Engine builders and cam grinders buy, regrind and reject camshafts on what each lobe really does. They need a bench-top camshaft measuring stand with a motor drive, which records the lift of every lobe against the shaft's angle and sends it to a PC over a nine-pin serial lead.

Shafts arrive new or worn, oiled, and often with damaged centres. Their running surfaces must stay unmarked. A heavy shaft must lift straight up and out, under a shelf. Stopping the motor in an emergency must not lose the angle count. The stand may be bolted to the bench.

The first shafts are V8 ones. Their nose is 45 mm in diameter and 3.5 mm long, with three 5/16-18 threads on a 33.3 mm circle and a 6.35 mm dowel 12.7 mm from the axis. Other noses will follow.

The maker is a small precision machine shop. It has no budget for product-specific dies, moulds or patterns, and one fitter builds each stand without hand-matching parts.

| Item | Target or limit |
|---|---|
| Volume | 100 a year |
| Shaft | 400 to 650 mm long, journals 22 to 65 mm, up to 15 kg |
| Lobes | sixteen, the nearest 45 mm from an end journal, centre to centre; lift up to 15 mm |
| Lift reading | resolved to 0.002 mm; opening and closing flanks agree within 0.03 mm |
| Angle reading | resolved to 0.2° |
| Drive at the shaft | 36° a second, 4 N m peak |
| Motor supply | 24 V DC, 10 W |
| Mass without shaft | 13 kg at most, carried by one person |
| Height at any setting | 650 mm at most |
| Cost to make | 3,000 dollars at most |

The designer's answer:

**What a 15 kg shaft does to the stand**

The shaft weighs 147 N. If two hold-downs add 12 N each, a 90° vee and oiled bronze (friction taken as 0.15) resist turning with 171 × √2 × 0.15 × 0.0325 = 1.2 N m on 65 mm journals. The 4 N m peak is therefore a reserve for sticky starts.

The follower presses on the lobe with about 8 N. On a flank inclined at 25° that gives 8 × tan 25° = 3.7 N sideways, which must not reach the gauge.

**The journals set the axis**

Holding the shaft between centres is simpler, but the centres may be damaged and the engine doesn't run on them. I use two vees with bronze pads. A journal touches its pad at its radius plus 3 mm from the apex, so 22 to 65 mm journals touch at 14 to 35.5 mm. The pads cover 7 to 37 mm.

A wing nut screwed down on the journal would brake it. Each hold-down bar is instead clamped between a wing nut and a thin stop nut, and only a spring plunger of 6 to 12 N touches the journal.

**One rail for everything that slides**

Both supports and the gauge column ride on one 76 × 10 mm rail, screwed to a 50 mm square aluminium tube. In steel, tube and rail would weigh 9.6 kg instead of 3.3 kg and take the stand past 13 kg. On its end feet alone, the tube would sag about 0.05 mm under a central 147 N (FL³/48EI, 700 mm span). That sag is constant through a turn, so it isn't read as lift.

Carriages are 30 mm wide. Carriages of 45 mm would touch just as the column reached the nearest lobe. The price is a short guide on a wide rail, so they must be pushed at the rail and not by the column. Thumb screws at 45° bear on the rail's bevel and pull each carriage down and against the rear edge.

Motorised slides would spare the operator the hand setting, but they wouldn't improve a reading, so the cost aim decides against them. All setting is by hand.

**Lift without side load on the gauge**

A gauge spindle resting on the lobe would take the 3.7 N itself. I put a 20 mm ground C45 steel rod between them, in two honed bronze bushes whose outer faces are 84 mm apart. The rod is 115 mm long: 84, plus 30 of stroke, plus two 0.5 mm chamfers. It fills both bushes throughout.

Play is 0.015 mm. With the rod at its lowest, the roller's axis is 53.5 mm below the block and can shift 0.0075 + 0.015 × 53.5/84 = 0.017 mm each way. Between opposite 25° flanks that is worth up to 0.016 mm of lift.

The roller is a 626 ball bearing of class P4, because its outer ring's run-out is read directly as lift. A 0.8 mm wire spring adds 0.146 N/mm × 23.5 mm = 3.4 N to the rod's weight at its fitted length of 33.5 mm. The bought gauge has 30 mm of stroke, which leaves 15 mm for setting the head by hand.

**Getting the head out from above the shaft**

If the head only rose, a 65 mm journal would have to pass over the support posts, whose tops are at 224 mm, so its own top would reach 289 mm. Even with the rod held up, the roller's underside is at 175 mm. The head would need 114 mm of lift, the gauge's cap would reach 639 mm, and the shaft would still have to come out sideways beneath the roller. Instead the head rises 63 mm from its setting for the V8 shafts, where the column's keyway opens into a ring groove, and swings aside. The cap then stands at 588 mm.

**A drive that is no third bearing**

Between the smallest and largest journals the cam axis moves (32.5 − 11) × √2 = 30 mm. A drive bolted to the beam would need height adjustment and exact alignment, and any error would lift a journal off its pads. I hang the drive head on the camshaft's nose and let two legs take the reaction to the bench. Their arms swing 14° each way to follow the axis.

The front leg has a rubber foot. The rear leg stands on a spring plunger, so the head can rock with the nose's run-out. A stainless pilot ring bolts to the nose, and its 70 mm collar runs against the right pads' edges, which places the shaft lengthwise. Another nose needs only another ring and its bolts. Three knurled screws release the head. Off the nose it can't stand on two legs in line; it needs a rest, which isn't in the model yet.

**Torque from motor to bench**

The motor sits above the spindle, leaving the spindle's end free for the encoder. Belt stretch therefore never enters the angle.

- **Speed:** 3000 rpm through 250:1 and 22:44 teeth gives 6 rpm, or 36° a second.
- **Motor:** 8 W at 3000 rpm is 0.025 N m. Through 250:1 at an assumed 60% that is 3.8 N m, or 7.6 at the cam. The driver's current limit of 0.35 A holds it to about 4 N m, still to be tested.
- **Belt and bearings:** 4 N m on a 35 mm pitch radius is 114 N, or about 170 N on the shaft with pretension. Overhung 14 mm from bearings 11 mm apart, that loads the nearer 6000 bearing with about 390 N, against a static rating near 2 kN.
- **Nose:** the drive pin carries 4 / 0.027 = 148 N, or 12 MPa in shear.
- **Front leg:** 4 / 0.0875 = 46 N with its arm level, plus about 13 N at rest. With the largest journals the foot stands only about 62 mm from the axis, and the 46 N becomes 65 N.

**Stopping without losing count**

Counters and motor each have their own folded sheet box and their own supply; the link between them carries the run signal, ground and the stop button's 24 V loop. The latching stop button breaks only the motor's 24 V, so the counters keep their datum. Its 10 mm square cap isn't the palm-operated head that ISO 13850 asks of an emergency stop; a mushroom button must replace it. Gauge, encoder, link and motor plugs have 6, 5, 4 and 2 pins, and the two supplies use different barrels, so no lead fits a wrong socket. The gauge lead loops over the head with slack for its travel.

**What a hundred a year allows**

With no dies or patterns, the beam is stock tube, sawn, with its top milled flat. Blocks, plates and carriages are milled from flat bar, so most are plain outlines with holes; side threads are drilled in jigs. Round parts are turned, and only the column, rod and bearing seat are ground. The boxes are laser cut and bent. Gauge, encoder, gearmotor, pulleys and bearings are bought.

One dowel between beam and rail stands in a round hole and the other in a slot. With two round holes 480 mm apart, some pairs would need matching by hand.

**Assembly and service**

Rail, outriggers and feet go on the beam; then the three carriages slide on, the column in the middle. The bushes are bonded into the guide block with the rod through them. The head goes over the column, and its brackets are tightened through cross holes in the column, which lines up their bores. The belt goes on with the motor lowered 6 mm, and a screw in the plate's top edge draws it tight.

**Check against the brief**

- **Shaft length and mass:** met. Supports can stand up to 750 mm apart, and 15 kg bends the tube by only about 0.05 mm.
- **Journals:** met from 22 to 65 mm. With 65 mm journals the pads begin 32.5 mm from the axis. A plain 64 mm pilot ring would pass between them, and the coupler's aluminium face would run on their edges instead. The ring's stainless collar bears out to 70/2 − 0.5 = 34.5 mm and so overlaps the pads by 2 mm, to be tested with the first shafts of that size.
- **Sixteen lobes:** met; carriages close to 30 mm between centres.
- **Lift of 15 mm:** met, with 30 mm of stroke.
- **Lift resolution:** met, 0.001 mm.
- **Flank agreement:** to be tested. Play gives 0.016 mm and the roller up to 0.004 mm. With the roller's axis 29 mm from the cam's, one 0.1° pulse adds 29 × tan 25° × 0.00175 = 0.024 mm and breaks the limit, so lift must be read at the pulses' edges.
- **Angle resolution:** met, 0.1° per pulse. Running backward above 13 N × 0.0875 m = 1.1 N m with the arms level, the head rocks up to 0.65°, which is read as angle. With the largest journals it is 0.8 N m and 0.9°. Measurements therefore run forward.
- **Serial lead:** socket and lead are drawn; the firmware that records and sends the readings isn't shown and has to be tested.
- **Unmarked surfaces:** to be tested. Journals touch only bronze and acetal, and lobes only the rolling steel bearing, but the pads' edges are drawn sharp and must be rounded.
- **Speed:** met, 36° a second.
- **Peak torque:** missed with light shafts, otherwise to be tested. The set screws of coupler and spindle pulley each see 4 / 0.006 = 670 N, the motor pulley's sees 2 / 0.004 = 500 N, and the leg's wing nut must be tightened to about 1 N m. The front leg's push also lifts the nose: a 4 kg shaft would leave the right-hand pads above about 2 N m, so a light shaft that sticks must be freed by hand. To keep it on its pads, the right-hand hold-down needs a stronger spring before release; its force has to be worked out, and it will add some drag. The model still has the present spring.
- **Motor supply:** met, 24 V × 0.35 A = 8.4 W.
- **Mass:** met, about 11 kg.
- **Height:** met, 588 mm.
- **Volume:** no dedicated dies or moulds are needed, but 100 a year is two stands a week; machining and fitting hours have to be worked out.
- **Cost:** not costed. Hand slides, stock tube and bought measuring units serve it. Parts and labour must be priced against the 3,000 dollars before release.

One weakness remains: unbolted and empty, the stand can be tipped by the column's top. With outriggers only at the rear, an estimated 7 N would tip it forward. Since bolting is optional, the beam has two at the front as well, and the feet reach 115 mm to either side of its middle. Without shaft and drive head the stand weighs about 75 N, centred 10 mm behind that middle. It tips forward at about 75 × 125/397 = 24 N and backward at 75 × 105/397 = 20 N. At the raised gauge's cap, 75 × 105/588 = 13 N is enough. Each outrigger has a hole for an M8 bench bolt, and they should be used. Unbolted use stays open: either the outriggers grow longer or, if the buyer agrees, bolting becomes compulsory.

design.py (build123d, millimetres) builds the pieces and their assembly, and ends with product, the parts list, where each made piece names the folder of its shop programs. Its other words: bodies: what moves as one, the first standing still; joins: how the copies of a body hold; joints: a tree, each at 0 in the pose drawn; stops: copies that meet at the end of a range; couples: gears, screws, belts and cables; followers: pushed along until they touch; springs: their two ends; cables: drawn only; order: each copy with the way it comes from, and how far; show: about six seconds of the product at work; beside: lies by the product; carries: the load of its use; yearly: how many are made in a year; spec: the ratings, loads, sizes and flows of such a product; drives: what moves each axis; tools: tool points with their payload. Part 1 of 4:

FILE: design.py
"""Camshaft measuring stand with motor drive, interface box and motor box."""

from math import asin, cos, degrees, pi, radians, sin, sqrt, tan

from build123d import *


# Threads: pitch, tap drill, clearance hole
PITCH = {3: 0.5, 4: 0.7, 5: 0.8, 6: 1, 8: 1.25}
TAP_DRILL = {3: 2.5, 4: 3.3, 5: 4.2, 6: 5, 8: 6.8}
CLEAR = {3: 3.4, 4: 4.5, 5: 5.5, 6: 6.6, 8: 9}
LEAD_IN = 0.5
SEAM = 0.4  # width and depth of a joint between the covers of a bought unit
SLIP = 0.04  # taken off a shaft that slides in a reamed or bored hole
PRESS = 0.03  # added to a shaft that is pressed in
DOWEL, PIN_PRESS = 4, 0.02  # a pin is pressed into a hole reamed so much under size

# Beam: a flat rail on a square tube
BEAM_FOOT, BEAM_FOOT_H = (30, 50), 3.5
BEAM_FOOT_X = (-350, -117, 117, 350)
BOX_L, BOX_W = 740, 50
BOX_WALL, BOX_SKIM = 5, 0.5  # stock tube, its top milled flat for the rail
BOX_H, BOX_ROOF = BOX_W - BOX_SKIM, BOX_WALL - BOX_SKIM
RAIL_L, RAIL_W, RAIL_T = 780, 76, 10
RAIL_BEVEL = 5  # the thumb screws bear here
RAIL_SCREW_PITCH, RAIL_SCREW_Y, RAIL_THREAD, ACCESS_D = 160, 12, 6.6, 9  # M4 from inside the tube, driven through its floor
RAIL_SCREWS = [(k * RAIL_SCREW_PITCH, s * RAIL_SCREW_Y) for k in range(-2, 3) for s in (-1, 1)]
RAIL_DOWEL_X, RAIL_DOWEL_L, RAIL_DOWEL_DEPTH = 240, 10, 7
RAIL_SLOT_W, RAIL_SLOT_TRAVEL = DOWEL + 0.05, 2  # the left dowel places the rail; the right one stands in a slot along it, and only sets its line
OUTRIGGER_X, OUTRIGGER_W, OUTRIGGER_REACH, OUTRIGGER_H, OUTRIGGER_T = 250, 40, 90, 30, 5  # stock angle; the rear pair stands under the column's overhang
FRONT_OUTRIGGER_X = 190  # clear of the thumb screws' way out and of the boxes' plugs
OUTRIGGERS = [(s * x, side) for side, x in ((1, OUTRIGGER_X), (-1, FRONT_OUTRIGGER_X)) for s in (-1, 1)]  # side is 1 at the rear, -1 at the front
OUTRIGGER_SCREW_X, OUTRIGGER_SCREW_Z = 11, 19
BENCH_BOLT_Y = OUTRIGGER_REACH - BEAM_FOOT[1] / 2  # an M8 bench bolt goes through each outrigger and the middle of its foot
Z_RAIL = BEAM_FOOT_H + BOX_H + RAIL_T

# Carriages: z = 0 is the rail's top
X_LEFT, X_COLUMN, X_RIGHT = -252, 81, 269
CARRIAGE_W, CARRIAGE_END = 30, 52
SADDLE_T, CARRIAGE_T = 12, 20
JAW_DROP, HOOK_DROP = 24, 19
SLOT_PLAY, HOOK_PLAY, THROAT = 0.1, 0.3, 56
THUMB_ANGLE = 45
THUMB_SEAT = 16  # from the bevel to the jaw's slanted face
THUMB_L, THUMB_HEAD_D, THUMB_HEAD_H = 45, 19, 6
THUMB_AXIS = Vector(0, cos(radians(THUMB_ANGLE)), sin(radians(THUMB_ANGLE)))
THUMB_TIP = Vector(0, -(RAIL_W - RAIL_BEVEL) / 2, RAIL_BEVEL / 2 - RAIL_T)
THUMB_MOUTH = THUMB_TIP - THUMB_AXIS * THUMB_SEAT

# Supports
CAM_HEIGHT, JOURNAL_D = 85, 47.5
Z_CAM = Z_RAIL + CAM_HEIGHT
Z_VEE = Z_RAIL + SADDLE_T
VEE_T, VEE_W, VEE_H, VEE_CORNER = 12, 100, 63, 2
VEE_RELIEF = 11
PAD_T, PAD_L, PAD_START = 3, 30, 7
PAD_W = 16  # wider than the vee: the pilot ring runs against the right pads' edges, which place the camshaft lengthwise
PAD_SCREWS, PAD_THREAD, PAD_SINK = (5, 14), 7, 0.5  # the heads lie under the running face
VEE_APEX = Z_CAM - Z_VEE - (JOURNAL_D / 2 + PAD_T) * sqrt(2)
VEE_SCREW_Y, VEE_THREAD, VEE_COUNTERBORE = 21, 12.5, (11, 6.5)
VEE_DOWEL_Y, VEE_DOWEL_L, VEE_DOWEL_DEPTH = 10, 16, 10
POST_Y, POST_L, POST_IN, POST_THREAD = 42, 100, 14, 16  # studs and set screws are set with threadlocker
BAR_W, BAR_H, BAR_FRONT, BAR_REAR = 12, 10, 58, 52
STOP_NUT_H = 3  # the wing nuts clamp each bar on two thin nuts, so that only its plunger loads the journal
PLUNGER_D, PLUNGER_L, PLUNGER_COLLAR, PLUNGER_PIN_D, PLUNGER_HOLE = 6, 6, (7, 1), 4, 7  # 9 N as set
PLUNGER_OVERSIZE, PLUNGER_LEAD_IN = 0.08, 0.3  # its thin sleeve is over size for an H7 hole
PLUNGER_STROKE = 2  # the plungers of bars and rear leg are set half way in
Z_PLUNGER_TIP = Z_CAM + JOURNAL_D / 2
Z_BAR = Z_PLUNGER_TIP + PLUNGER_STROKE / 2 + PLUNGER_COLLAR[1]

# Column
Y_COLUMN, CARRIAGE_REAR = 68, 88
COLUMN_D, COLUMN_L = 20, 340
SOCKET_DEPTH, COLUMN_THREAD = 26, 20
COLUMN_FLAT, COLUMN_FLAT_L, COLUMN_SET_Z = 1, 18, 12
Z_COLUMN = Z_RAIL + CARRIAGE_T - SOCKET_DEPTH
HEAD_DOWN, HEAD_UP = 12, 63
SWING_GROOVE_W = 4.15  # the keyway ends in a ring groove: at the top the head swings aside, and the camshaft lifts straight out
COLUMN_HOLE_D = 5.5  # the hex key reaches the brackets' screws through the column
KEY_D, KEY_PLAY, KEY_DEPTH, KEY_GAP = 4, 0.1, 2.5, 0.3  # ISO 4028 M6 dog point in both keyways
KEY_SCREW_L, KEY_DOG_L = 10, 3

# Head: z = 0 is the guide block's underside
Z_BLOCK = 208
BLOCK_W, BLOCK_FRONT, BLOCK_REAR, BLOCK_H = 32, 16, 22, 135
BRACKET_W, BRACKET_D, BRACKET_H, NECK_W, NECK_FILLET = 38, 32, 30, 16, 7
BRACKET_Z = (BRACKET_H / 2, BLOCK_H - BRACKET_H / 2)
BRACKET_COUNTERBORE = (9, 35)
GROOVE_DEPTH, GROOVE_PLAY = 1, 0.06  # the necks lie in this groove and are tightened on the column, which lines up their bores
BLOCK_THREAD = 8.3
KNOB_D, KNOB_H, KNOB_GAP, KNOB_FLUTES = 36, 17, 6, 8
ROD_D = 20
ROD_L, ROD_PLAY = 115, 0.015  # it fills both honed bushes over its whole stroke
BUSH_L, LOWER_BUSH_D, UPPER_BUSH_D, UPPER_BUSH_Z = 12, 24, 23, 72
BUSH_GLUE = 0.04  # the bushes are bonded in with the rod through them, so that they keep their size and line
BUSH_RELIEF_D, ROD_ROOM_D, ROD_ROOM_Z = 23.5, 20.5, 118
SPRING_SEAT = (10.5, 20, 2)  # washer ISO 7089 M10
SPRING_SEAT_Z = ROD_ROOM_Z - SPRING_SEAT[2]
STROKE, STROKE_DOWN = 30, 18  # for a higher lobe the head is set higher, and the rod starts lower in its stroke
ROD_KEY_Z = 47
ROD_CUP_D, ROD_CUP_DEPTH = 15, 20
SPRING_D, SPRING_WIRE, SPRING_COILS, SPRING_FREE = 13.5, 0.8, 14, 57
SPIGOT_D, SPIGOT_L, SPIGOT_FLAT, TIP_SET_Z = 8, 13, 0.8, 7
TIP_D, TIP_BODY_L, FORK_D, FORK_L, FORK_CHAMFER = 19.8, 17, 17.5, 12, 2
ROLLER_D, ROLLER_W, ROLLER_PIN_D, ROLLER_PIN_L, ROLLER_DROP = 19, 6, 6, 16, 23  # ball bearing 626 on an ISO 2338 pin
FORK_SLOT_W, FORK_SLOT_TOP = 6.7, 12.5
ROLLER_SHIM = (6.1, 10, 0.3)  # keeps the outer ring off the fork's cheeks
LOCK_Z, LOCK_GAP = 16, 0.1
LOCK_AIR, LOCK_CORD = 2.1, 2.5  # an O-ring under the lever keeps it where it is left, and leaves the screw half a turn in hand
LOCK_BOSS_D, LOCK_BOSS_H = 12, 2  # gives the thread a diameter's length
LEVER_L, LEVER_H, LEVER_T, LEVER_BORE, LEVER_CORNER = 45, 12, 8, 7, 2
LOCK_THREAD, LOCK_HEAD_D, LOCK_HEAD_H, LOCK_RELIEF, LOCK_THREAD_END = 6, 9, 2, (4.6, 1.6), 0.4

# Linear gauge, with the maker's 15 H7 stem seat and split collar
STEM_D, STEM_L, GAUGE_AIR = 15, 20, 5
COLLAR_D, COLLAR_L, COLLAR_FLANGE_D, COLLAR_FLANGE_H, COLLAR_SLOT = 17, 14, 18, 0.5, 1.5
COLLAR_SET_Z = BLOCK_H - COLLAR_L / 2
GAUGE_LEFT, GAUGE_RIGHT, GAUGE_D, GAUGE_H, GAUGE_CUT = 24.5, 22.5, 26, 99, (12, 21)
GAUGE_LID_H, GAUGE_EAVES, GAUGE_BASE_H = 4, 0.4, 3
GAUGE_CAP_D, GAUGE_CAP_L = 10, 78
GAUGE_BOOT_X, GAUGE_BOOT_D, GAUGE_BOOT_L = 15, 8, 18
GAUGE_SPINDLE_D, GAUGE_SPINDLE_L, BELLOWS_D, BELLOWS_L = 6, 110, 9, 12
Z_GAUGE = Z_BLOCK + BLOCK_H + GAUGE_AIR

# Camshaft (the workpiece): places along x; a lobe's angle runs from the rear over the top
JOURNAL_X, JOURNAL_W, REAR_JOURNAL_W = (-256, -97, 17, 131, 266), 22, 32
CORE_D, BASE_D, LIFT, NOSE_R, FLANK_R, LOBE_W = 27, 30, 8.5, 8, 60, 14
LOBES = ((-185, -30), (-167, 0), (-145, 75), (-125, 215), (-67, 205), (-48, 190), (-28, 95), (-7, 100),
         (41, 25), (60, -35), (81, -40), (103, 150), (162, 5), (183, -70), (203, 215), (222, 225))
GEAR_X, GEAR_W, GEAR_D, GEAR_ROOT_D, GEAR_TEETH, GEAR_TWIST = -231, 18, 46, 37, 13, 45  # straight flanks
ECCENTRIC_X, ECCENTRIC_W, ECCENTRIC_D, ECCENTRIC_THROW = 245, 9, 38, 3
NOSE_D, NOSE_L = 45, 3.5  # sprocket seat of a small-block V8
CAM_BOLT_D, CAM_BOLT_PITCH, CAM_BOLT_CIRCLE, CAM_BOLT_ANGLES, CAM_THREAD = 7.94, 1.41, 33.3, (5, 125, 245), 16  # its three 5/16-18 UNC holes
CAM_DOWEL_D, CAM_DOWEL_L, CAM_DOWEL_R, CAM_DOWEL_ANGLE = 6.35, 10.5, 12.7, 65  # its timing dowel
X_NOSE = JOURNAL_X[-1] + JOURNAL_W / 2
Z_ROLLER = Z_CAM + BASE_D / 2 + ROLLER_D / 2
Z_ROD = Z_ROLLER + ROLLER_DROP

# Coupler and spindle
SET_ANGLE = 130  # where the set screws of coupler and pulley point
COUPLER_D, COUPLER_L = 73, 19.5
PILOT_COLLAR_D, PILOT_COLLAR_L = 70, 2.8  # reaches the pads' edges with 65 mm journals too, and lifts out past a hold-down bar swung aside
PILOT_D, PILOT_L, PILOT_PROUD, PILOT_BORE = 64, 14.5, 3, 16  # bolted on in the sprocket's place; each family of cams has its ring, all alike toward the coupler
CAM_BOLT_L, CAM_BOLT_HEAD, CAM_BOLT_HOLE, CAM_BOLT_COUNTERBORE = 15.9, (11.9, 7.9), 8.5, (13, 8.5)
DOWEL_SLOT_W, DOWEL_SLOT_R = 6.5, 16
PILOT_CIRCLE, PILOT_ANGLES, PILOT_SCREW_HEAD = 54, (95, 215, 335), (16, 3.5)  # three knurled screws free the drive head
PILOT_SCREW_L, PILOT_THREAD = 16, 9.2
M4_COUNTERBORE = (8, 4.5)
DRIVE_PIN_L, DRIVE_PIN_IN, DRIVE_PIN_ROOM, DRIVE_PIN_PLAY, DRIVE_PIN_ANGLE = 10, 4, 1, 0.1, 155  # clocks the coupler on the ring
COUPLER_SET_DRILL = 15
SNOUT_D, SNOUT_L, SNOUT_THREAD, SHAFT_FLAT = 12, 7.8, 12, 0.6
SNOUT_WASHER = (5.3, 15, 1.2)  # ISO 7093
HUB_D, HUB_L = 34, 22.5
PULLEY_SEAT_D, PULLEY_FLAT_W = 12, 10
BEARING_BORE, BEARING_D, BEARING_W, SPACER_D, SPACER_L, SPACER_PLAY = 10, 26, 8, 14, 3, 0.2  # two ball bearings 6000, seats k5 and H7
BEARING_PRESS = 0.005
CLIP_GROOVE, CLIP_T, CLIP_MARGIN = (9.6, 1.1), 1, 2.4  # circlip DIN 471 for a shaft of 10
ENCODER_SHAFT_D, TAIL_L = 6.35, 12  # quarter-inch encoder shaft
PILOT_DEPTH = PILOT_L - PILOT_PROUD
X_COUPLER = X_NOSE + PILOT_PROUD
X_HUB = X_COUPLER + COUPLER_L

# Belt drive, T5
BELT_PITCH, BELT_W, BELT_T, BELT_CENTRES = 5, 12, 1.2, 90.8
BIG_TEETH, SMALL_TEETH, PITCH_LINE, TOOTH_DEPTH = 44, 22, 0.42, 1.2
PULLEY_W, PULLEY_RIM, PULLEY_RIM_T = 13, 2.5, 1  # only the small pulley has rims; the belt slips sideways on to the large one
BIG_HUB_D, BIG_HUB_L, SMALL_HUB_D, SMALL_HUB_L = 42, 16, 28, 10
X_PULLEY = X_HUB + HUB_L + BIG_HUB_L
Z_MOTOR_SHAFT = Z_CAM + BELT_CENTRES

# Drive head
X_HOUSING = 354
HOUSING_D, HOUSING_T = 66, 13
HOUSING_SPIGOT_D, HOUSING_SPIGOT_L, LIP_D, LIP_T = 36, 9.7, 22.5, 1.5
HOUSING_CIRCLE, HOUSING_ANGLES = 54, (90, 210, 330)
PLATE_T, PLATE_W, PLATE_TOP, PLATE_CORNER = 10, 72, 118, 2
X_PLATE = X_HOUSING + HOUSING_T
X_RING = X_PLATE + PLATE_T
X_BEARINGS = (X_HOUSING + LIP_T, X_HOUSING + LIP_T + BEARING_W + SPACER_L)
WAVE_T = 0.5
RING_D, RING_L, RING_FLAT = 72, 25, 33
RING_ROOM_D, RING_FLOOR, RING_BORE, RING_COUNTERBORE = 36, 3, 21, (8, 5)
RING_SPIGOT_L = X_RING - X_BEARINGS[1] - BEARING_W - WAVE_T
KEY_HOLE_D, KEY_HOLE_Z = 5, 8  # the key reaches the coupling here
FLANGE_D, FLANGE_T, FLANGE_CIRCLE, FLANGE_ANGLES = 70, 4, 62, (45, 135, 225, 315)
FLANGE_SPIGOT_L, FLANGE_THREAD = 1.5, 7.5
ENCODER_D, ENCODER_L = 50, 20
ENCODER_PILOT_D, ENCODER_CIRCLE, ENCODER_ANGLES, ENCODER_SHAFT_L = 16, 26, (90, 210, 330), 13
COUPLING_D, COUPLING_L, COUPLING_SET = 25, 18, 3
X_FLANGE = X_RING + RING_L
X_ENCODER = X_FLANGE + FLANGE_T
X_COUPLING = X_RING + KEY_HOLE_Z - COUPLING_SET
ENCODER_CAP_Z, ENCODER_SIDE_SCREWS, ENCODER_SIDE_Z = 17, (150, 185), 14
GEARHEAD_W, GEARHEAD_L, GEARHEAD_OFFSET, GEARHEAD_CIRCLE = 60, 17, 12, 70
GEARHEAD_PLUG_D, GEARHEAD_PLUG_Z = 4, 13
MOTOR_D, MOTOR_L, MOTOR_FLANGE_T, MOTOR_CAP_L = 60, 32, 4, 4
MOTOR_BOSS_D, MOTOR_BOSS_L, MOTOR_SHAFT_D, MOTOR_SHAFT_L = 24, 8, 8, 36
MOTOR_SLIDE = (-6, 1)  # down to put the belt on, up to tighten it
YOKE_W, YOKE_RISE, YOKE_PLAY = 30, 5, 0.2  # a yoke round the gearhead's boss hangs on the screw in the plate's top edge
TENSION_SCREW_L, TENSION_Z = 14, PLATE_T - MOTOR_BOSS_L / 2
X_MOTOR = X_RING + GEARHEAD_L + MOTOR_FLANGE_T
MOTOR_SCREWS = [(s * GEARHEAD_CIRCLE / sqrt(8), t * GEARHEAD_CIRCLE / sqrt(8) - GEARHEAD_OFFSET) for s in (-1, 1) for t in (-1, 1)]

# Legs: two arms swing on a cross bar to suit the journals' size. The front leg takes the torque; the rear one stands on a spring,
# so that the drive head rocks with the nose's run-out and the vees alone set the axis
CROSS_BAR_L, ARM_T, ARM_H, ARM_L, ARM_CORNER = 124, 10, 25, 78, 6
CROSS_SCREW_Y, CROSS_THREAD = 9, 11.3
PIVOT_Y, CLAMP_R, LEG_SWING = 22, 30, 14  # for journals of 22 to 65
LEG_STUD_L = 30  # a cap screw tightened through the cross bar, so that it stays when its wing nut is eased
PIVOT_D, PIVOT_L, PIVOT_THREAD_L = 6, 10.1, 9.5  # shoulder screw ISO 7379
LEG_T, LEG_W, LEG_L, LEG_CORNER = 10, 25, 108, 3
LEG_SCREW_Y, LEG_SCREW_Z = 6, 99
LEG_LIFT, LEG_CHAMFER, LEG_THREAD = 3, 6, 17.5
LEG_FOOT_D, LEG_FOOT_STUD = 10, 10  # its rubber sole keeps the camshaft from creeping off the pads' edges
LEG_PLUNGER_L, LEG_PIN_D = 18, 2.4  # 13 N as set: it holds 1.1 N m backward, and beyond that goes solid as the front leg lifts
X_ARM = X_RING + ARM_T
Z_PIVOT = Z_CAM - RING_FLAT - ARM_H / 2

# Boxes: z = 0 is the tray's underside; places are from its middle
SHEET, BEND_R, TRAY_H, COVER_H, COVER_GAP, TRAY_CORNER = 1.5, 1.5, 40, 37, 0.3, 1
COVER_FLANGE, COVER_SCREW_IN, COVER_SCREW_SIDE, BOX_FOOT_IN, FOOT_H = 17, 10, 12, 26, 3
COVER_NOTCH_H = 5.5  # the flanges clear the tray's bends
COVER_SCREW_HOLE = 4  # takes up the cover's bends
CLINCH_HOLE, STANDOFF_H, BOARD_T, BOARD_HOLE, BOARD_CORNER = 4.2, 8, 1.6, 3.2, 2
SOCKET_Z, SOCKET_THREAD, BUTTON_THREAD, JACK_THREAD, HOLE_PLAY = 16, 12, 10, 8, 0.2
ROUND_PINS = {"Round": 6, "Encoder": 5, "Link": 4, "Motor": 2}  # gauge, encoder, link and motor: no lead fits another's socket
CONTACT_CIRCLE, CONTACT_D, CONTACT_L = 6, 1, 4
DC_BARREL, SMALL_DC_BARREL = (5.5, 2.1), (4.75, 1.7)  # 24 V, and EIAJ-03 for 9 V: neither plug enters the other socket
INTERFACE_AT, INTERFACE_W, INTERFACE_D, INTERFACE_EAVES = (-305, -228), 195, 157, 1
WINDOW_W, WINDOW_D, WINDOW_Y = 92, 28, 12
BUTTON_PITCH, BUTTON_Y, BUTTON_BEZEL, BUTTON_CAP = 32, -44, 14, 10
DISPLAY_HOLES = [(s * 54, WINDOW_Y + t * 14.5) for s in (-1, 1) for t in (-1, 1)]  # 20 x 2 character module
DISPLAY_LIFT = 14
INTERFACE_BOARD = (130, 84, 12)  # width, depth, y of its middle
INTERFACE_POSTS = [(s * 54, 48) for s in (-1, 1)]
INTERFACE_JACK_X, INTERFACE_SOCKET_X, DSUB_X = -42, (-18, 10, 38), 71
DSUB_CUTOUT, DSUB_PITCH = (19.5, 11), 25  # D-sub 9
MOTOR_BOX_AT, MOTOR_BOX_W, MOTOR_BOX_D, MOTOR_BOX_EAVES = (392, -214), 98, 152, 10
ROCKER_AT, ROCKER_CUTOUT = (0, 16), (19.2, 12.9)  # snap-in rocker 19 x 13
TOGGLE_AT, TOGGLE_THREAD, JOG_AT = (-22, -42), 6, (22, -42)
MOTOR_BOARD = (76, 76, 10)
MOTOR_POSTS = [(s * 33, MOTOR_BOARD[2] + t * 33) for s in (-1, 1) for t in (-1, 1)]
MOTOR_SOCKET_X, MOTOR_JACK_X = (31, 4), -26
HEADER_Y, HEADER_H, SIDE_ENTRY_H = 38, 7, 2.5  # keyed JST sockets on the boards
INTERFACE_HEADER_X = {"supply": -39, "gauge": -21, "encoder": 0, "link": 20, "pc": 39}
BUTTON_HEADER_X, DISPLAY_HEADER = (-57, -32, 0, 32, 57), (-26, 27)
MOTOR_HEADER_X, ROCKER_HEADER = {"supply": -21, "motor": 2, "link": 20}, (-24, 16)

UP, DOWN, RIGHT, LEFT, REAR, FRONT = (0, 0, 1), (0, 0, -1), (1, 0, 0), (-1, 0, 0), (0, 1, 0), (0, -1, 0)
STANDING = (Align.CENTER, Align.CENTER, Align.MIN)
HANGING = (Align.CENTER, Align.CENTER, Align.MAX)


# ---------------------------------------------------------------- features


def polar(diameter, angle, z=0):
    return (diameter / 2 * cos(radians(angle)), diameter / 2 * sin(radians(angle)), z)


def turned(points, at=(0, 0, 0), along=UP, mode=Mode.ADD):
    """Revolves an outline of (diameter, height) about the line from at."""
    frame = Plane(origin=at, z_dir=along)
    with BuildSketch(Plane(origin=at, x_dir=frame.x_dir, z_dir=-frame.y_dir)) as section:
        Polygon(*[(d / 2, h) for d, h in points], align=None)
    revolve(section.sketch, Axis(at, along), mode=mode)


def point(d):
    """Length of a 118 degree drill's point."""
    return d / 2 / tan(radians(59))


def hole(at, along, d, depth, lead_in=0, blind=False):
    mouth = [(d + 2 * lead_in, 0), (d, lead_in)] if lead_in else [(d, 0)]
    turned([(0, 0), *mouth, (d, depth), (0, depth + blind * point(d))], at, along, Mode.SUBTRACT)


def drilled_depth(size, thread):
    return thread + 1.6 * PITCH[size]


def tapped(at, along, size, thread):
    """A blind thread, with the tap drill's hole under it."""
    core, depth = TAP_DRILL[size], drilled_depth(size, thread)
    turned([(0, 0), (size, 0), (size, thread), (core, thread), (core, depth), (0, depth + point(core))], at, along, Mode.SUBTRACT)


def countersink_d(size, sink=0):
    """For ISO 10642, with its head sunk by so much."""
    return round(2.24 * size + 0.1 + 2 * sink, 2)


def countersunk(at, along, size, depth, sink=0):
    head = countersink_d(size, sink)
    turned([(0, 0), (head, 0), (CLEAR[size], (head - CLEAR[size]) / 2), (CLEAR[size], depth), (0, depth)], at, along, Mode.SUBTRACT)


def slab(x, y, z, mode=Mode.ADD):
    """A box between the given ends."""
    with Locations((sum(x) / 2, sum(y) / 2, sum(z) / 2)):
        Box(abs(x[1] - x[0]), abs(y[1] - y[0]), abs(z[1] - z[0]), mode=mode)


def hexagon(across, z, height, mode=Mode.ADD):
    with BuildSketch(Plane.XY.offset(z)) as outline:
        RegularPolygon(across / 2, 6, major_radius=False)
    extrude(outline.sketch, height, mode=mode)


def keyway(at, across, travel):
    """A closed keyway along z in a shaft's side, for a dog point; at is the middle of its floor."""
    with BuildSketch(Plane(origin=at, x_dir=UP, z_dir=across)) as outline:
        SlotCenterToCenter(travel - KEY_PLAY, KEY_D + KEY_PLAY)
    extrude(outline.sketch, KEY_DEPTH, mode=Mode.SUBTRACT)


def ring_outline(bore, outside, length, edge=LEAD_IN):
    return [(bore + 2 * edge, 0), (outside - 2 * edge, 0), (outside, edge), (outside, length - edge),
            (outside - 2 * edge, length), (bore + 2 * edge, length), (bore, length - edge), (bore, edge)]


# ---------------------------------------------------------------- beam and supports


OUTRIGGER_SCREWS = [(x + t * OUTRIGGER_SCREW_X, side) for x, side in OUTRIGGERS for t in (-1, 1)]


def make_beam():
    with BuildPart() as beam:
        with BuildSketch(Plane.YZ):
            Rectangle(BOX_W, BOX_H, align=(Align.CENTER, Align.MIN))
            with Locations((0, BOX_W / 2)):
                Rectangle(BOX_W - 2 * BOX_WALL, BOX_W - 2 * BOX_WALL, mode=Mode.SUBTRACT)
        extrude(amount=BOX_L / 2, both=True)
        for x, y in RAIL_SCREWS:
            hole((x, y, BOX_H), DOWN, CLEAR[4], BOX_ROOF)
            hole((x, y, 0), UP, ACCESS_D, BOX_WALL)
        for side in (-1, 1):
            hole((side * RAIL_DOWEL_X, 0, BOX_H), DOWN, DOWEL - PIN_PRESS, BOX_ROOF, LEAD_IN)
        for x, side in OUTRIGGER_SCREWS:
            hole((x, side * BOX_W / 2, OUTRIGGER_SCREW_Z), (0, -side, 0), 5, BOX_WALL)
    return beam.part


def make_rail():
    with BuildPart() as rail:
        Box(RAIL_L, RAIL_W, RAIL_T, align=HANGING)
        chamfer(rail.edges().filter_by(Axis.X).group_by(Axis.Z)[0], RAIL_BEVEL)
        for x, y in RAIL_SCREWS:
            tapped((x, y, -RAIL_T), UP, 4, RAIL_THREAD)
        hole((-RAIL_DOWEL_X, 0, -RAIL_T), UP, DOWEL + PRESS, RAIL_DOWEL_DEPTH, LEAD_IN, blind=True)
        with BuildSketch(Plane.XY.offset(-RAIL_T)):
            with Locations((RAIL_DOWEL_X, 0)):
                SlotCenterToCenter(RAIL_SLOT_TRAVEL, RAIL_SLOT_W)
        extrude(amount=RAIL_DOWEL_DEPTH, mode=Mode.SUBTRACT)
        chamfer(rail.edges(Select.LAST).group_by(Axis.Z)[0], LEAD_IN)
    return rail.part


def make_outrigger():
    with BuildPart() as outrigger:
        with BuildSketch(Plane.YZ):
            Rectangle(OUTRIGGER_REACH, OUTRIGGER_T, align=Align.MIN)
            Rectangle(OUTRIGGER_T, OUTRIGGER_H, align=Align.MIN)
        extrude(amount=OUTRIGGER_W / 2, both=True)
        for side in (-1, 1):
            hole((side * OUTRIGGER_SCREW_X, 0, OUTRIGGER_SCREW_Z), REAR, CLEAR[5], OUTRIGGER_T)
        hole((0, BENCH_BOLT_Y, 0), UP, CLEAR[8], OUTRIGGER_T)
    return outrigger.part


JAW_SLANT = THUMB_MOUTH.Y + THUMB_MOUTH.Z  # y + z on the jaw's slanted face


def carriage_body(top, rear):
    """A bar that wraps the rail with a T-slot, and its thumb screw's thread."""
    with BuildSketch(Plane.YZ) as side:
        Polygon((-CARRIAGE_END, top), (-CARRIAGE_END, JAW_SLANT + CARRIAGE_END), (JAW_SLANT + JAW_DROP, -JAW_DROP),
                (-THROAT / 2, -JAW_DROP), (-THROAT / 2, -HOOK_DROP), (rear, -HOOK_DROP), (rear, top), align=None)
    extrude(side.sketch, CARRIAGE_W / 2, both=True)
    width = (-CARRIAGE_W, CARRIAGE_W)
    slab(width, (-THROAT / 2, THROAT / 2), (-JAW_DROP, 0), Mode.SUBTRACT)
    slab(width, (-RAIL_W / 2 - SLOT_PLAY, RAIL_W / 2), (-RAIL_T - HOOK_PLAY, 0), Mode.SUBTRACT)
    hole(THUMB_MOUTH, THUMB_AXIS, 6, THUMB_SEAT)


def make_saddle():
    with BuildPart() as saddle:
        carriage_body(SADDLE_T, CARRIAGE_END)
        for side in (-1, 1):
            hole((0, side * VEE_SCREW_Y, 0), UP, *VEE_COUNTERBORE)
            hole((0, side * VEE_SCREW_Y, 0), UP, CLEAR[6], SADDLE_T)
            hole((0, side * VEE_DOWEL_Y, SADDLE_T), DOWN, DOWEL - PIN_PRESS, SADDLE_T, LEAD_IN)
    return saddle.part


def flank(side):
    """The plane of a vee's flank, with x running up it from the apex."""
    return Plane(origin=(0, 0, VEE_APEX), x_dir=(0, side, 1), z_dir=(0, -side, 1))


def vee_outline(relief=True):
    with BuildSketch(Plane.YZ) as outline:
        Rectangle(VEE_W, VEE_H, align=(Align.CENTER, Align.MIN))
        fillet(outline.vertices().group_by(Axis.Y)[-1], VEE_CORNER)
        Polygon((0, VEE_APEX), (VEE_H - VEE_APEX, VEE_H), (VEE_APEX - VEE_H, VEE_H), align=None, mode=Mode.SUBTRACT)
        if relief:
            with Locations((0, VEE_APEX)):
                Circle(VEE_RELIEF / 2, mode=Mode.SUBTRACT)
    return outline.sketch


def make_vee_plate():
    with BuildPart() as plate:
        extrude(vee_outline(), VEE_T / 2, both=True)
        for side in (-1, 1):
            tapped((0, side * VEE_SCREW_Y, 0), UP, 6, VEE_THREAD)
            hole((0, side * VEE_DOWEL_Y, 0), UP, DOWEL + PRESS, VEE_DOWEL_DEPTH, LEAD_IN, blind=True)
            tapped((0, side * POST_Y, VEE_H), DOWN, 6, POST_THREAD)
            for place in PAD_SCREWS:
                tapped(flank(side).from_local_coords((PAD_START + place, 0, 0)), -flank(side).z_dir, 3, PAD_THREAD)
    return plate.part


def make_vee_pad():
    with BuildPart() as pad:
        slab((0, PAD_L), (-PAD_W / 2, PAD_W / 2), (0, PAD_T))
        for place in PAD_SCREWS:
            countersunk((place, 0, PAD_T), DOWN, 3, PAD_T, PAD_SINK)
    return pad.part


def bar_outline():
    with BuildSketch() as outline:
        with Locations((0, (BAR_REAR - BAR_FRONT) / 2)):
            RectangleRounded(BAR_W, BAR_FRONT + BAR_REAR, 1)
    return outline.sketch


def make_hold_down_bar():
    with BuildPart() as bar:
        extrude(bar_outline(), BAR_H)
        hole((0, POST_Y, 0), UP, CLEAR[6], BAR_H, LEAD_IN)
        # Open to the side at the front post: with both wing nuts eased a turn, the bar swings aside about the rear one
        with BuildSketch():
            with Locations((BAR_W / 2, -POST_Y)):
                SlotCenterToCenter(BAR_W, CLEAR[6])
        extrude(amount=BAR_H, mode=Mode.SUBTRACT)
        hole((0, 0, 0), UP, PLUNGER_D, PLUNGER_HOLE, PLUNGER_LEAD_IN, blind=True)
    return bar.part


# ---------------------------------------------------------------- column and head


def make_column_carriage():
    floor = CARRIAGE_T - SOCKET_DEPTH
    with BuildPart() as carriage:
        carriage_body(CARRIAGE_T, CARRIAGE_REAR)
        hole((0, Y_COLUMN, CARRIAGE_T), DOWN, COLUMN_D, SOCKET_DEPTH, LEAD_IN)
        hole((0, Y_COLUMN, -HOOK_DROP), UP, CLEAR[8], HOOK_DROP)
        hole((0, CARRIAGE_REAR, floor + COLUMN_SET_Z), FRONT, 5, CARRIAGE_REAR - Y_COLUMN)
    return carriage.part


COLUMN_KEY_Z = Z_BLOCK + BRACKET_Z[1] + (HEAD_UP - HEAD_DOWN) / 2 - Z_COLUMN
COLUMN_FLAT_RUNOUT = 5
SWING_GROOVE_Z = COLUMN_KEY_Z + (HEAD_UP + HEAD_DOWN + KEY_D) / 2 - SWING_GROOVE_W
SWING_GROOVE_D = COLUMN_D - 2 * KEY_DEPTH
COLUMN_HOLES = [(0, COLUMN_D / 2, Z_BLOCK + z - Z_COLUMN) for z in BRACKET_Z]


def make_column():
    d = COLUMN_D - SLIP
    with BuildPart() as column:
        Cylinder(d / 2, COLUMN_L, align=STANDING)
        chamfer(column.edges().filter_by(GeomType.CIRCLE), 1)
        tapped((0, 0, 0), UP, 8, COLUMN_THREAD)
        keyway((COLUMN_D / 2 - KEY_DEPTH, 0, COLUMN_KEY_Z), RIGHT, HEAD_UP + HEAD_DOWN)
        turned([(SWING_GROOVE_D, 0), (COLUMN_D, 0), (COLUMN_D, SWING_GROOVE_W), (SWING_GROOVE_D, SWING_GROOVE_W)], (0, 0, SWING_GROOVE_Z), mode=Mode.SUBTRACT)
        for place in COLUMN_HOLES:
            hole(place, FRONT, COLUMN_HOLE_D, COLUMN_D)
        with BuildSketch(Plane.YZ):
            with Locations((COLUMN_D / 2 - COLUMN_FLAT + COLUMN_FLAT_RUNOUT, 0)):
                SlotCenterToCenter(2 * COLUMN_FLAT_L, 2 * COLUMN_FLAT_RUNOUT, rotation=90)
        extrude(amount=COLUMN_D, both=True, mode=Mode.SUBTRACT)
    return column.part


GROOVE_FLOOR = BLOCK_REAR - GROOVE_DEPTH
NECK_END = GROOVE_FLOOR - Y_COLUMN


def bracket_outline():
    with BuildSketch() as outline:
        RectangleRounded(BRACKET_W, BRACKET_D, 1)
        with Locations((0, NECK_END / 2)):
            Rectangle(NECK_W, -NECK_END)
        fillet([v for v in outline.vertices() if abs(v.Y + BRACKET_D / 2) < 0.01 and abs(v.X) < NECK_W / 2 + 0.01], NECK_FILLET)
    return outline.sketch


def make_bracket():
    with BuildPart() as bracket:
        extrude(bracket_outline(), BRACKET_H / 2, both=True)
        for side in (-1, 1):
            hole((0, 0, side * BRACKET_H / 2), (0, 0, -side), COLUMN_D, BRACKET_H / 2, LEAD_IN)
        hole((BRACKET_W / 2, 0, 0), LEFT, 6, BRACKET_W / 2)
        hole((0, BRACKET_D / 2, 0), FRONT, *BRACKET_COUNTERBORE)
        hole((0, NECK_END, 0), REAR, CLEAR[5], -NECK_END)
    return bracket.part


X_BOSS = BLOCK_W / 2 + LOCK_BOSS_H


def block_outline():
    with BuildSketch() as outline:
        with Locations((0, (BLOCK_REAR - BLOCK_FRONT) / 2)):
            Rectangle(BLOCK_W, BLOCK_FRONT + BLOCK_REAR)
    return outline.sketch


def make_guide_block():
    with BuildPart() as block:
        extrude(block_outline(), BLOCK_H)
        with BuildSketch(Plane.YZ.offset(BLOCK_W / 2)):
            with Locations((0, LOCK_Z)):
                Circle(LOCK_BOSS_D / 2)
        extrude(amount=LOCK_BOSS_H)
        slab((-(NECK_W + GROOVE_PLAY) / 2, (NECK_W + GROOVE_PLAY) / 2), (GROOVE_FLOOR, BLOCK_REAR), (0, BLOCK_H), Mode.SUBTRACT)
        hole((0, 0, 0), UP, LOWER_BUSH_D, BUSH_L, LEAD_IN)
        hole((0, 0, 0), UP, BUSH_RELIEF_D, UPPER_BUSH_Z)
        hole((0, 0, 0), UP, UPPER_BUSH_D, UPPER_BUSH_Z + BUSH_L)
        hole((0, 0, 0), UP, ROD_ROOM_D, ROD_ROOM_Z)
        hole((0, 0, BLOCK_H), DOWN, COLLAR_D, BLOCK_H - ROD_ROOM_Z, 0.3)
        hole((-BLOCK_W / 2, 0, COLLAR_SET_Z), RIGHT, 4, BLOCK_W / 2)
        hole((X_BOSS, 0, LOCK_Z), LEFT, LOCK_THREAD, X_BOSS)
        hole((0, GROOVE_FLOOR, ROD_KEY_Z), FRONT, 6, GROOVE_FLOOR)
        hole((0, GROOVE_FLOOR, BRACKET_Z[0]), FRONT, 5, GROOVE_FLOOR)
        tapped((0, GROOVE_FLOOR, BRACKET_Z[1]), FRONT, 5, BLOCK_THREAD)
    return block.part


def bush_outline(outside, stock=0):
    """stock is left in the bore's diameter for honing."""
    return ring_outline(ROD_D - stock, outside - BUSH_GLUE, BUSH_L, 0.4)


def make_lower_bush():
    with BuildPart() as bush:
        turned(bush_outline(LOWER_BUSH_D))
    return bush.part


def make_upper_bush():
    with BuildPart() as bush:
        turned(bush_outline(UPPER_BUSH_D))
    return bush.part


ROD_SLOT_Z = Z_BLOCK + ROD_KEY_Z + STROKE_DOWN - STROKE / 2 - Z_ROD


def make_follower_rod():
    with BuildPart() as rod:
        Cylinder((ROD_D - ROD_PLAY) / 2, ROD_L, align=STANDING)
        chamfer(rod.edges().filter_by(GeomType.CIRCLE), LEAD_IN)
        hole((0, 0, 0), UP, SPIGOT_D, SPIGOT_L + 2, LEAD_IN, blind=True)
        hole((0, 0, ROD_L), DOWN, ROD_CUP_D, ROD_CUP_DEPTH, LEAD_IN)
        hole((0, ROD_D / 2, TIP_SET_Z), FRONT, 4, ROD_D / 2)
        keyway((0, ROD_D / 2 - KEY_DEPTH, ROD_SLOT_Z), REAR, STROKE)
    return rod.part


TIP_L = TIP_BODY_L + FORK_L
TIP_OUTLINE = [(0, -TIP_L), (FORK_D - 2 * FORK_CHAMFER, -TIP_L), (FORK_D, FORK_CHAMFER - TIP_L), (FORK_D, -TIP_BODY_L - (TIP_D - FORK_D) / 2),
               (TIP_D, -TIP_BODY_L), (TIP_D, -LEAD_IN), (TIP_D - 2 * LEAD_IN, 0), (SPIGOT_D - SLIP, 0), (SPIGOT_D - SLIP, SPIGOT_L - LEAD_IN),
               (SPIGOT_D - SLIP - 2 * LEAD_IN, SPIGOT_L), (0, SPIGOT_L)]
TIP_FLAT_RUNOUT = 3


def make_follower_tip():
    with BuildPart() as tip:
        turned(TIP_OUTLINE)
        slab((-FORK_SLOT_W / 2, FORK_SLOT_W / 2), (-TIP_D, TIP_D), (-TIP_L, -FORK_SLOT_TOP), Mode.SUBTRACT)
        hole((TIP_D / 2, 0, -ROLLER_DROP), LEFT, ROLLER_PIN_D - PIN_PRESS, TIP_D)
        with BuildSketch(Plane.YZ):
            with Locations((SPIGOT_D / 2 - SPIGOT_FLAT + TIP_FLAT_RUNOUT, SPIGOT_L)):
                SlotCenterToCenter(2 * (SPIGOT_L - TIP_SET_Z + 2), 2 * TIP_FLAT_RUNOUT, rotation=90)
        extrude(amount=SPIGOT_D, both=True, mode=Mode.SUBTRACT)
    return tip.part


SPRING_L = Z_BLOCK + SPRING_SEAT_Z - (Z_ROD + ROD_L - ROD_CUP_DEPTH)


def make_follower_spring():
    with BuildPart() as spring:
        Cylinder(SPRING_D / 2, SPRING_L, align=STANDING)
        Cylinder(SPRING_D / 2 - SPRING_WIRE, SPRING_L, align=STANDING, mode=Mode.SUBTRACT)
    return spring.part


X_LOCK_TIP = (ROD_D - ROD_PLAY) / 2 + LOCK_GAP
LOCK_NECK = X_BOSS + LOCK_AIR - X_LOCK_TIP
LOCK_THREAD_L = LOCK_NECK - LOCK_THREAD_END
LOCK_SEAT = (LOCK_THREAD_L + LOCK_RELIEF[1], LOCK_NECK + LEVER_T)  # knurled; the lever is pressed on at the angle where the screw bites
LOCK_L = LOCK_SEAT[1] + LOCK_HEAD_H
LOCK_OUTLINE = [(0, 0), (LOCK_THREAD - 1.4, 0), (LOCK_THREAD, 0.7), (LOCK_THREAD, LOCK_THREAD_L), (LOCK_RELIEF[0], LOCK_THREAD_L), (LOCK_RELIEF[0], LOCK_SEAT[0]),
                (LOCK_THREAD, LOCK_SEAT[0]), (LEVER_BORE + PRESS, LOCK_SEAT[0] + LEAD_IN), (LEVER_BORE + PRESS, LOCK_SEAT[1]),
                (LOCK_HEAD_D, LOCK_SEAT[1]), (LOCK_HEAD_D, LOCK_L - LEAD_IN), (LOCK_HEAD_D - 1, LOCK_L), (0, LOCK_L)]


def make_lock_screw():
    with BuildPart() as screw:
        turned(LOCK_OUTLINE)
    return screw.part


def lever_outline():
    with BuildSketch() as outline:
        with Locations((-LEVER_L / 2, 0)):
            Rectangle(LEVER_L, LEVER_H)
        fillet(outline.vertices().group_by(Axis.X)[0], LEVER_CORNER)
        Circle(LEVER_H / 2)
    return outline.sketch


def make_lock_lever():
    with BuildPart() as lever:
        extrude(lever_outline(), LEVER_T)
        hole((0, 0, LEVER_T), DOWN, LEVER_BORE, LEVER_T, LEAD_IN)
    return lever.part


COLLAR_OUTLINE = [(STEM_D, -COLLAR_L), (COLLAR_D - SLIP - 0.6, -COLLAR_L), (COLLAR_D - SLIP, 0.3 - COLLAR_L), (COLLAR_D - SLIP, 0),
                  (COLLAR_FLANGE_D, 0), (COLLAR_FLANGE_D, COLLAR_FLANGE_H), (STEM_D + 0.6, COLLAR_FLANGE_H), (STEM_D, COLLAR_FLANGE_H - 0.3)]


def make_gauge_collar():
    with BuildPart() as collar:
        turned(COLLAR_OUTLINE)
        slab((-COLLAR_SLOT / 2, COLLAR_SLOT / 2), (0, COLLAR_D), (-COLLAR_L, COLLAR_FLANGE_H), Mode.SUBTRACT)
    return collar.part


# ---------------------------------------------------------------- drive head; z is the cam axis

COUPLER_SET_Z = (PILOT_DEPTH + COUPLER_L) / 2
COUPLER_OUTLINE = [(PILOT_D + 2, 0), (COUPLER_D - 2, 0), (COUPLER_D, 1), (COUPLER_D, COUPLER_L - 1), (COUPLER_D - 2, COUPLER_L),
                   (SNOUT_D + 1, COUPLER_L), (SNOUT_D, COUPLER_L - LEAD_IN), (SNOUT_D, PILOT_DEPTH), (PILOT_D, PILOT_DEPTH), (PILOT_D, 1)]


def make_coupler():
    with BuildPart() as coupler:
        turned(COUPLER_OUTLINE)
        for angle in PILOT_ANGLES:
            hole(polar(PILOT_CIRCLE, angle, PILOT_DEPTH), UP, CLEAR[4], COUPLER_L - PILOT_DEPTH)
        hole(polar(PILOT_CIRCLE, DRIVE_PIN_ANGLE, PILOT_DEPTH), UP, DOWEL - PIN_PRESS, DRIVE_PIN_IN + DRIVE_PIN_ROOM, 0.3, blind=True)
        hole((COUPLER_D / 2, 0, COUPLER_SET_Z), LEFT, 4, COUPLER_D / 2)
        hole((COUPLER_D / 2, 0, COUPLER_SET_Z), LEFT, CLEAR[4], COUPLER_SET_DRILL, blind=True)
    return coupler.part


PILOT_OUTLINE = [(NOSE_D + 1, 0), (PILOT_COLLAR_D - 1, 0), (PILOT_COLLAR_D, LEAD_IN), (PILOT_COLLAR_D, PILOT_COLLAR_L),
                 (PILOT_D - SLIP, PILOT_COLLAR_L), (PILOT_D - SLIP, PILOT_L - 1), (PILOT_D - SLIP - 2, PILOT_L),
                 (PILOT_BORE + 1, PILOT_L), (PILOT_BORE, PILOT_L - LEAD_IN), (PILOT_BORE, NOSE_L), (NOSE_D, NOSE_L), (NOSE_D, LEAD_IN)]
DRIVE_PIN_HOLE = (DOWEL + DRIVE_PIN_PLAY, DRIVE_PIN_L - DRIVE_PIN_IN + DRIVE_PIN_ROOM)


def make_pilot_ring():
    with BuildPart() as ring:
        turned(PILOT_OUTLINE)
        for angle in CAM_BOLT_ANGLES:
            hole(polar(CAM_BOLT_CIRCLE, angle), UP, CAM_BOLT_HOLE, PILOT_L)
            hole(polar(CAM_BOLT_CIRCLE, angle, PILOT_L), DOWN, *CAM_BOLT_COUNTERBORE)
        with BuildSketch():
            with Locations(polar(DOWEL_SLOT_R, CAM_DOWEL_ANGLE)):
                SlotCenterToCenter(DOWEL_SLOT_R, DOWEL_SLOT_W, rotation=CAM_DOWEL_ANGLE)
        extrude(amount=PILOT_L, mode=Mode.SUBTRACT)
        for angle in PILOT_ANGLES:
            tapped(polar(PILOT_CIRCLE, angle, PILOT_L), DOWN, 4, PILOT_THREAD)
        hole(polar(PILOT_CIRCLE, DRIVE_PIN_ANGLE, PILOT_L), DOWN, *DRIVE_PIN_HOLE, LEAD_IN, blind=True)
    return ring.part


SEAT_START = X_BEARINGS[0] - X_HUB
GROOVE_START = X_BEARINGS[1] + BEARING_W - X_HUB
SEAT_END = GROOVE_START + CLIP_GROOVE[1] + CLIP_MARGIN
SEAT_D, SEAT_RELIEF = BEARING_BORE + BEARING_PRESS, (9.6, 1.1)  # the grinding wheel runs out in the relief
SPINDLE_END = SEAT_END + TAIL_L
PULLEY_SET_Z = HUB_L + BIG_HUB_L / 2
SPINDLE_SNOUT = [(SNOUT_D - SLIP - 1, -SNOUT_L), (SNOUT_D - SLIP, LEAD_IN - SNOUT_L), (SNOUT_D - SLIP, 0), (HUB_D - 1, 0), (HUB_D, LEAD_IN)]
SPINDLE_PULLEY_SEAT = [(HUB_D, HUB_L - LEAD_IN), (HUB_D - 1, HUB_L), (PULLEY_SEAT_D - SLIP / 2, HUB_L), (PULLEY_SEAT_D - SLIP / 2, SEAT_START - 0.3),
                       (PULLEY_SEAT_D - SLIP / 2 - 0.6, SEAT_START)]
SPINDLE_BEARING_SEAT = [(SEAT_D, SEAT_START), (SEAT_D, SEAT_END - LEAD_IN), (SEAT_D - 1, SEAT_END)]
SPINDLE_TAIL = [(ENCODER_SHAFT_D - SLIP / 2, SEAT_END), (ENCODER_SHAFT_D - SLIP / 2, SPINDLE_END - LEAD_IN), (ENCODER_SHAFT_D - SLIP / 2 - 1, SPINDLE_END)]

def make_spindle():
    with BuildPart() as spindle:
        turned([(0, -SNOUT_L), *SPINDLE_SNOUT, *SPINDLE_PULLEY_SEAT, *SPINDLE_BEARING_SEAT, *SPINDLE_TAIL, (0, SPINDLE_END)])
        for z, (d, width) in ((SEAT_START, SEAT_RELIEF), (GROOVE_START, CLIP_GROOVE)):
            turned([(d, z), (HUB_D, z), (HUB_D, z + width), (d, z + width)], mode=Mode.SUBTRACT)
        tapped((0, 0, -SNOUT_L), UP, 5, SNOUT_THREAD)
        slab((SNOUT_D / 2 - SHAFT_FLAT, SNOUT_D), (-SNOUT_D, SNOUT_D), (-SNOUT_L, -1), Mode.SUBTRACT)
        slab((PULLEY_SEAT_D / 2 - SHAFT_FLAT, PULLEY_SEAT_D), (-PULLEY_SEAT_D, PULLEY_SEAT_D),
             (PULLEY_SET_Z - PULLEY_FLAT_W / 2, PULLEY_SET_Z + PULLEY_FLAT_W / 2), Mode.SUBTRACT)
    return spindle.part


INNER_SPACER_OUTLINE = ring_outline(BEARING_BORE + SPACER_PLAY, SPACER_D, SPACER_L, 0.3)
OUTER_SPACER_OUTLINE = ring_outline(LIP_D, BEARING_D - SPACER_PLAY, SPACER_L, 0.3)


def make_inner_spacer():
    with BuildPart() as spacer:
        turned(INNER_SPACER_OUTLINE)
    return spacer.part


def make_outer_spacer():
    with BuildPart() as spacer:
        turned(OUTER_SPACER_OUTLINE)
    return spacer.part


HOUSING_L = HOUSING_T + HOUSING_SPIGOT_L
HOUSING_OUTLINE = [(LIP_D, 0), (HOUSING_D - 2, 0), (HOUSING_D, 1), (HOUSING_D, HOUSING_T - LEAD_IN), (HOUSING_D - 1, HOUSING_T),
                   (HOUSING_SPIGOT_D - SLIP, HOUSING_T), (HOUSING_SPIGOT_D - SLIP, HOUSING_L - LEAD_IN), (HOUSING_SPIGOT_D - SLIP - 1, HOUSING_L),
                   (BEARING_D + 1, HOUSING_L), (BEARING_D, HOUSING_L - LEAD_IN), (BEARING_D, LIP_T), (LIP_D, LIP_T)]


def make_bearing_housing():
    with BuildPart() as housing:
        turned(HOUSING_OUTLINE)
        for angle in HOUSING_ANGLES:
            hole(polar(HOUSING_CIRCLE, angle), UP, 4, HOUSING_T)
    return housing.part


def plate_outline():
    with BuildSketch() as outline:
        Rectangle(PLATE_W, PLATE_TOP, align=(Align.CENTER, Align.MIN))
        fillet(outline.vertices().group_by(Axis.Y)[-1], PLATE_CORNER)
        Circle(PLATE_W / 2)
    return outline.sketch


def plate_slots():
    """The motor and its yoke slide in these. The tension screw draws them up, away from the spindle, and carries the belt's pull when the nuts are eased."""
    travel = MOTOR_SLIDE[1] - MOTOR_SLIDE[0]
    with BuildSketch() as slots:
        with Locations((0, BELT_CENTRES + sum(MOTOR_SLIDE) / 2)):
            with Locations((0, YOKE_RISE / 2)):
                SlotCenterToCenter(travel + YOKE_RISE, YOKE_W + YOKE_PLAY, rotation=90)
            with Locations(*MOTOR_SCREWS):
                SlotCenterToCenter(travel, CLEAR[4], rotation=90)
    return slots.sketch


def make_drive_plate():
    with BuildPart() as plate:
        extrude(plate_outline(), PLATE_T)
        extrude(plate_slots(), PLATE_T, mode=Mode.SUBTRACT)
        hole((0, 0, 0), UP, HOUSING_SPIGOT_D, PLATE_T, LEAD_IN)
        for angle in HOUSING_ANGLES:
            hole(polar(HOUSING_CIRCLE, angle), UP, CLEAR[4], PLATE_T)
        hole((0, PLATE_TOP, TENSION_Z), FRONT, CLEAR[4], PLATE_TOP - BELT_CENTRES)
    return plate.part


YOKE_TOP = YOKE_RISE + YOKE_W / 2


def yoke_outline():
    with BuildSketch() as outline:
        with Locations((0, YOKE_RISE / 2)):
            SlotCenterToCenter(YOKE_RISE, YOKE_W, rotation=90)
    return outline.sketch


def make_tension_yoke():
    with BuildPart() as yoke:
        extrude(yoke_outline(), MOTOR_BOSS_L)
        hole((0, 0, MOTOR_BOSS_L), DOWN, MOTOR_BOSS_D + YOKE_PLAY, MOTOR_BOSS_L, LEAD_IN)
        hole((0, YOKE_TOP, MOTOR_BOSS_L / 2), FRONT, 4, YOKE_TOP)
    return yoke.part


RING_OUTLINE = [(RING_BORE, -RING_SPIGOT_L), (BEARING_D - SLIP - 0.6, -RING_SPIGOT_L), (BEARING_D - SLIP, 0.3 - RING_SPIGOT_L), (BEARING_D - SLIP, 0),
                (RING_D - 1, 0), (RING_D, LEAD_IN), (RING_D, RING_L - LEAD_IN), (RING_D - 1, RING_L),
                (RING_ROOM_D + 1, RING_L), (RING_ROOM_D, RING_L - LEAD_IN), (RING_ROOM_D, RING_FLOOR), (RING_BORE, RING_FLOOR)]


def make_coupling_housing():
    with BuildPart() as ring:
        turned(RING_OUTLINE)
        slab((-RING_D, RING_D), (-RING_D, -RING_FLAT), (0, RING_L), Mode.SUBTRACT)
        for angle in HOUSING_ANGLES:
            hole(polar(HOUSING_CIRCLE, angle), UP, CLEAR[4], RING_L)
            hole(polar(HOUSING_CIRCLE, angle, RING_L), DOWN, *RING_COUNTERBORE)
        for angle in FLANGE_ANGLES:
            tapped(polar(FLANGE_CIRCLE, angle, RING_L), DOWN, 3, FLANGE_THREAD)
        for side in (-1, 1):
            tapped((side * CROSS_SCREW_Y, -RING_FLAT, ARM_T / 2), REAR, 5, CROSS_THREAD)
        hole((RING_D / 2, 0, KEY_HOLE_Z), LEFT, KEY_HOLE_D, RING_D / 2)
    return ring.part


FLANGE_OUTLINE = [(ENCODER_PILOT_D, -FLANGE_SPIGOT_L), (RING_ROOM_D - SLIP - 0.6, -FLANGE_SPIGOT_L), (RING_ROOM_D - SLIP, 0.3 - FLANGE_SPIGOT_L),
                  (RING_ROOM_D - SLIP, 0), (FLANGE_D - 1, 0), (FLANGE_D, LEAD_IN), (FLANGE_D, FLANGE_T - LEAD_IN), (FLANGE_D - 1, FLANGE_T),
                  (ENCODER_PILOT_D + 1, FLANGE_T), (ENCODER_PILOT_D, FLANGE_T - LEAD_IN)]


def make_encoder_flange():
    with BuildPart() as flange:
        turned(FLANGE_OUTLINE)
        for angle in FLANGE_ANGLES:
            hole(polar(FLANGE_CIRCLE, angle), UP, CLEAR[3], FLANGE_T)
        for angle in ENCODER_ANGLES:
            countersunk(polar(ENCODER_CIRCLE, angle, -FLANGE_SPIGOT_L), UP, 3, FLANGE_SPIGOT_L + FLANGE_T)
    return flange.part


def cross_bar_outline():
    with BuildSketch() as outline:
        RectangleRounded(CROSS_BAR_L, ARM_H, ARM_CORNER)
    return outline.sketch


def make_cross_bar():
    with BuildPart() as bar:
        extrude(cross_bar_outline(), ARM_T)
        for side in (-1, 1):
            hole((side * CROSS_SCREW_Y, ARM_H / 2, ARM_T / 2), FRONT, CLEAR[5], ARM_H)
            hole((side * PIVOT_Y, 0, 0), UP, 5, ARM_T)
            hole((side * (PIVOT_Y + CLAMP_R), 0, 0), UP, 6, ARM_T)
    return bar.part


def arm_outline():
    with BuildSketch() as outline:
        with Locations((-ARM_L / 2, 0)):
            Rectangle(ARM_L, ARM_H)
        fillet(outline.vertices().group_by(Axis.X)[0], ARM_CORNER)
        Circle(ARM_H / 2)
    return outline.sketch


def arm_slot(width):
    """Its ends meet the stud at the ends of the swing."""
    half = LEG_SWING - degrees((CLEAR[6] - 6) / 2 / CLAMP_R)
    with BuildSketch() as slot:
        with BuildLine(mode=Mode.PRIVATE) as middle:
            CenterArc((0, 0), CLAMP_R, 180 - half, 2 * half)
        SlotArc(middle.wire(), width)
    return slot.sketch


ARM_HOLES = [(LEG_W / 2 - ARM_L + side * LEG_SCREW_Y, LEG_SCREW_Z - Z_PIVOT, 0) for side in (-1, 1)]


def make_torque_arm():
    with BuildPart() as arm:
        extrude(arm_outline(), ARM_T)
        extrude(arm_slot(CLEAR[6]), ARM_T, dir=UP, mode=Mode.SUBTRACT)
        hole((0, 0, 0), UP, PIVOT_D, ARM_T, LEAD_IN)
        for place in ARM_HOLES:
            hole(place, UP, 4, ARM_T)
    return arm.part


def leg_outline():
    with BuildSketch() as outline:
        with Locations((0, LEG_LIFT)):
            Rectangle(LEG_W, LEG_L - LEG_LIFT, align=(Align.CENTER, Align.MIN))
        fillet(outline.vertices().group_by(Axis.Y)[-1], LEG_CORNER)
        chamfer(outline.vertices().group_by(Axis.Y)[0], LEG_CHAMFER)
    return outline.sketch


LEG_HOLES = [(side * LEG_SCREW_Y, LEG_SCREW_Z, 0) for side in (-1, 1)]


def make_leg():
    with BuildPart() as leg:
        extrude(leg_outline(), LEG_T)
        for place in LEG_HOLES:
            hole(place, UP, CLEAR[4], LEG_T)
            hole(place, UP, *M4_COUNTERBORE)
        tapped((0, LEG_LIFT, LEG_T / 2), REAR, 5, LEG_THREAD)
    return leg.part


# ---------------------------------------------------------------- boxes


def cover_width(width):
    return width - 2 * (SHEET + COVER_GAP)


def cover_screws(width, depth):
    return [(s * (cover_width(width) / 2 - COVER_SCREW_SIDE), t * (depth / 2 - COVER_SCREW_IN)) for s in (-1, 1) for t in (-1, 1)]
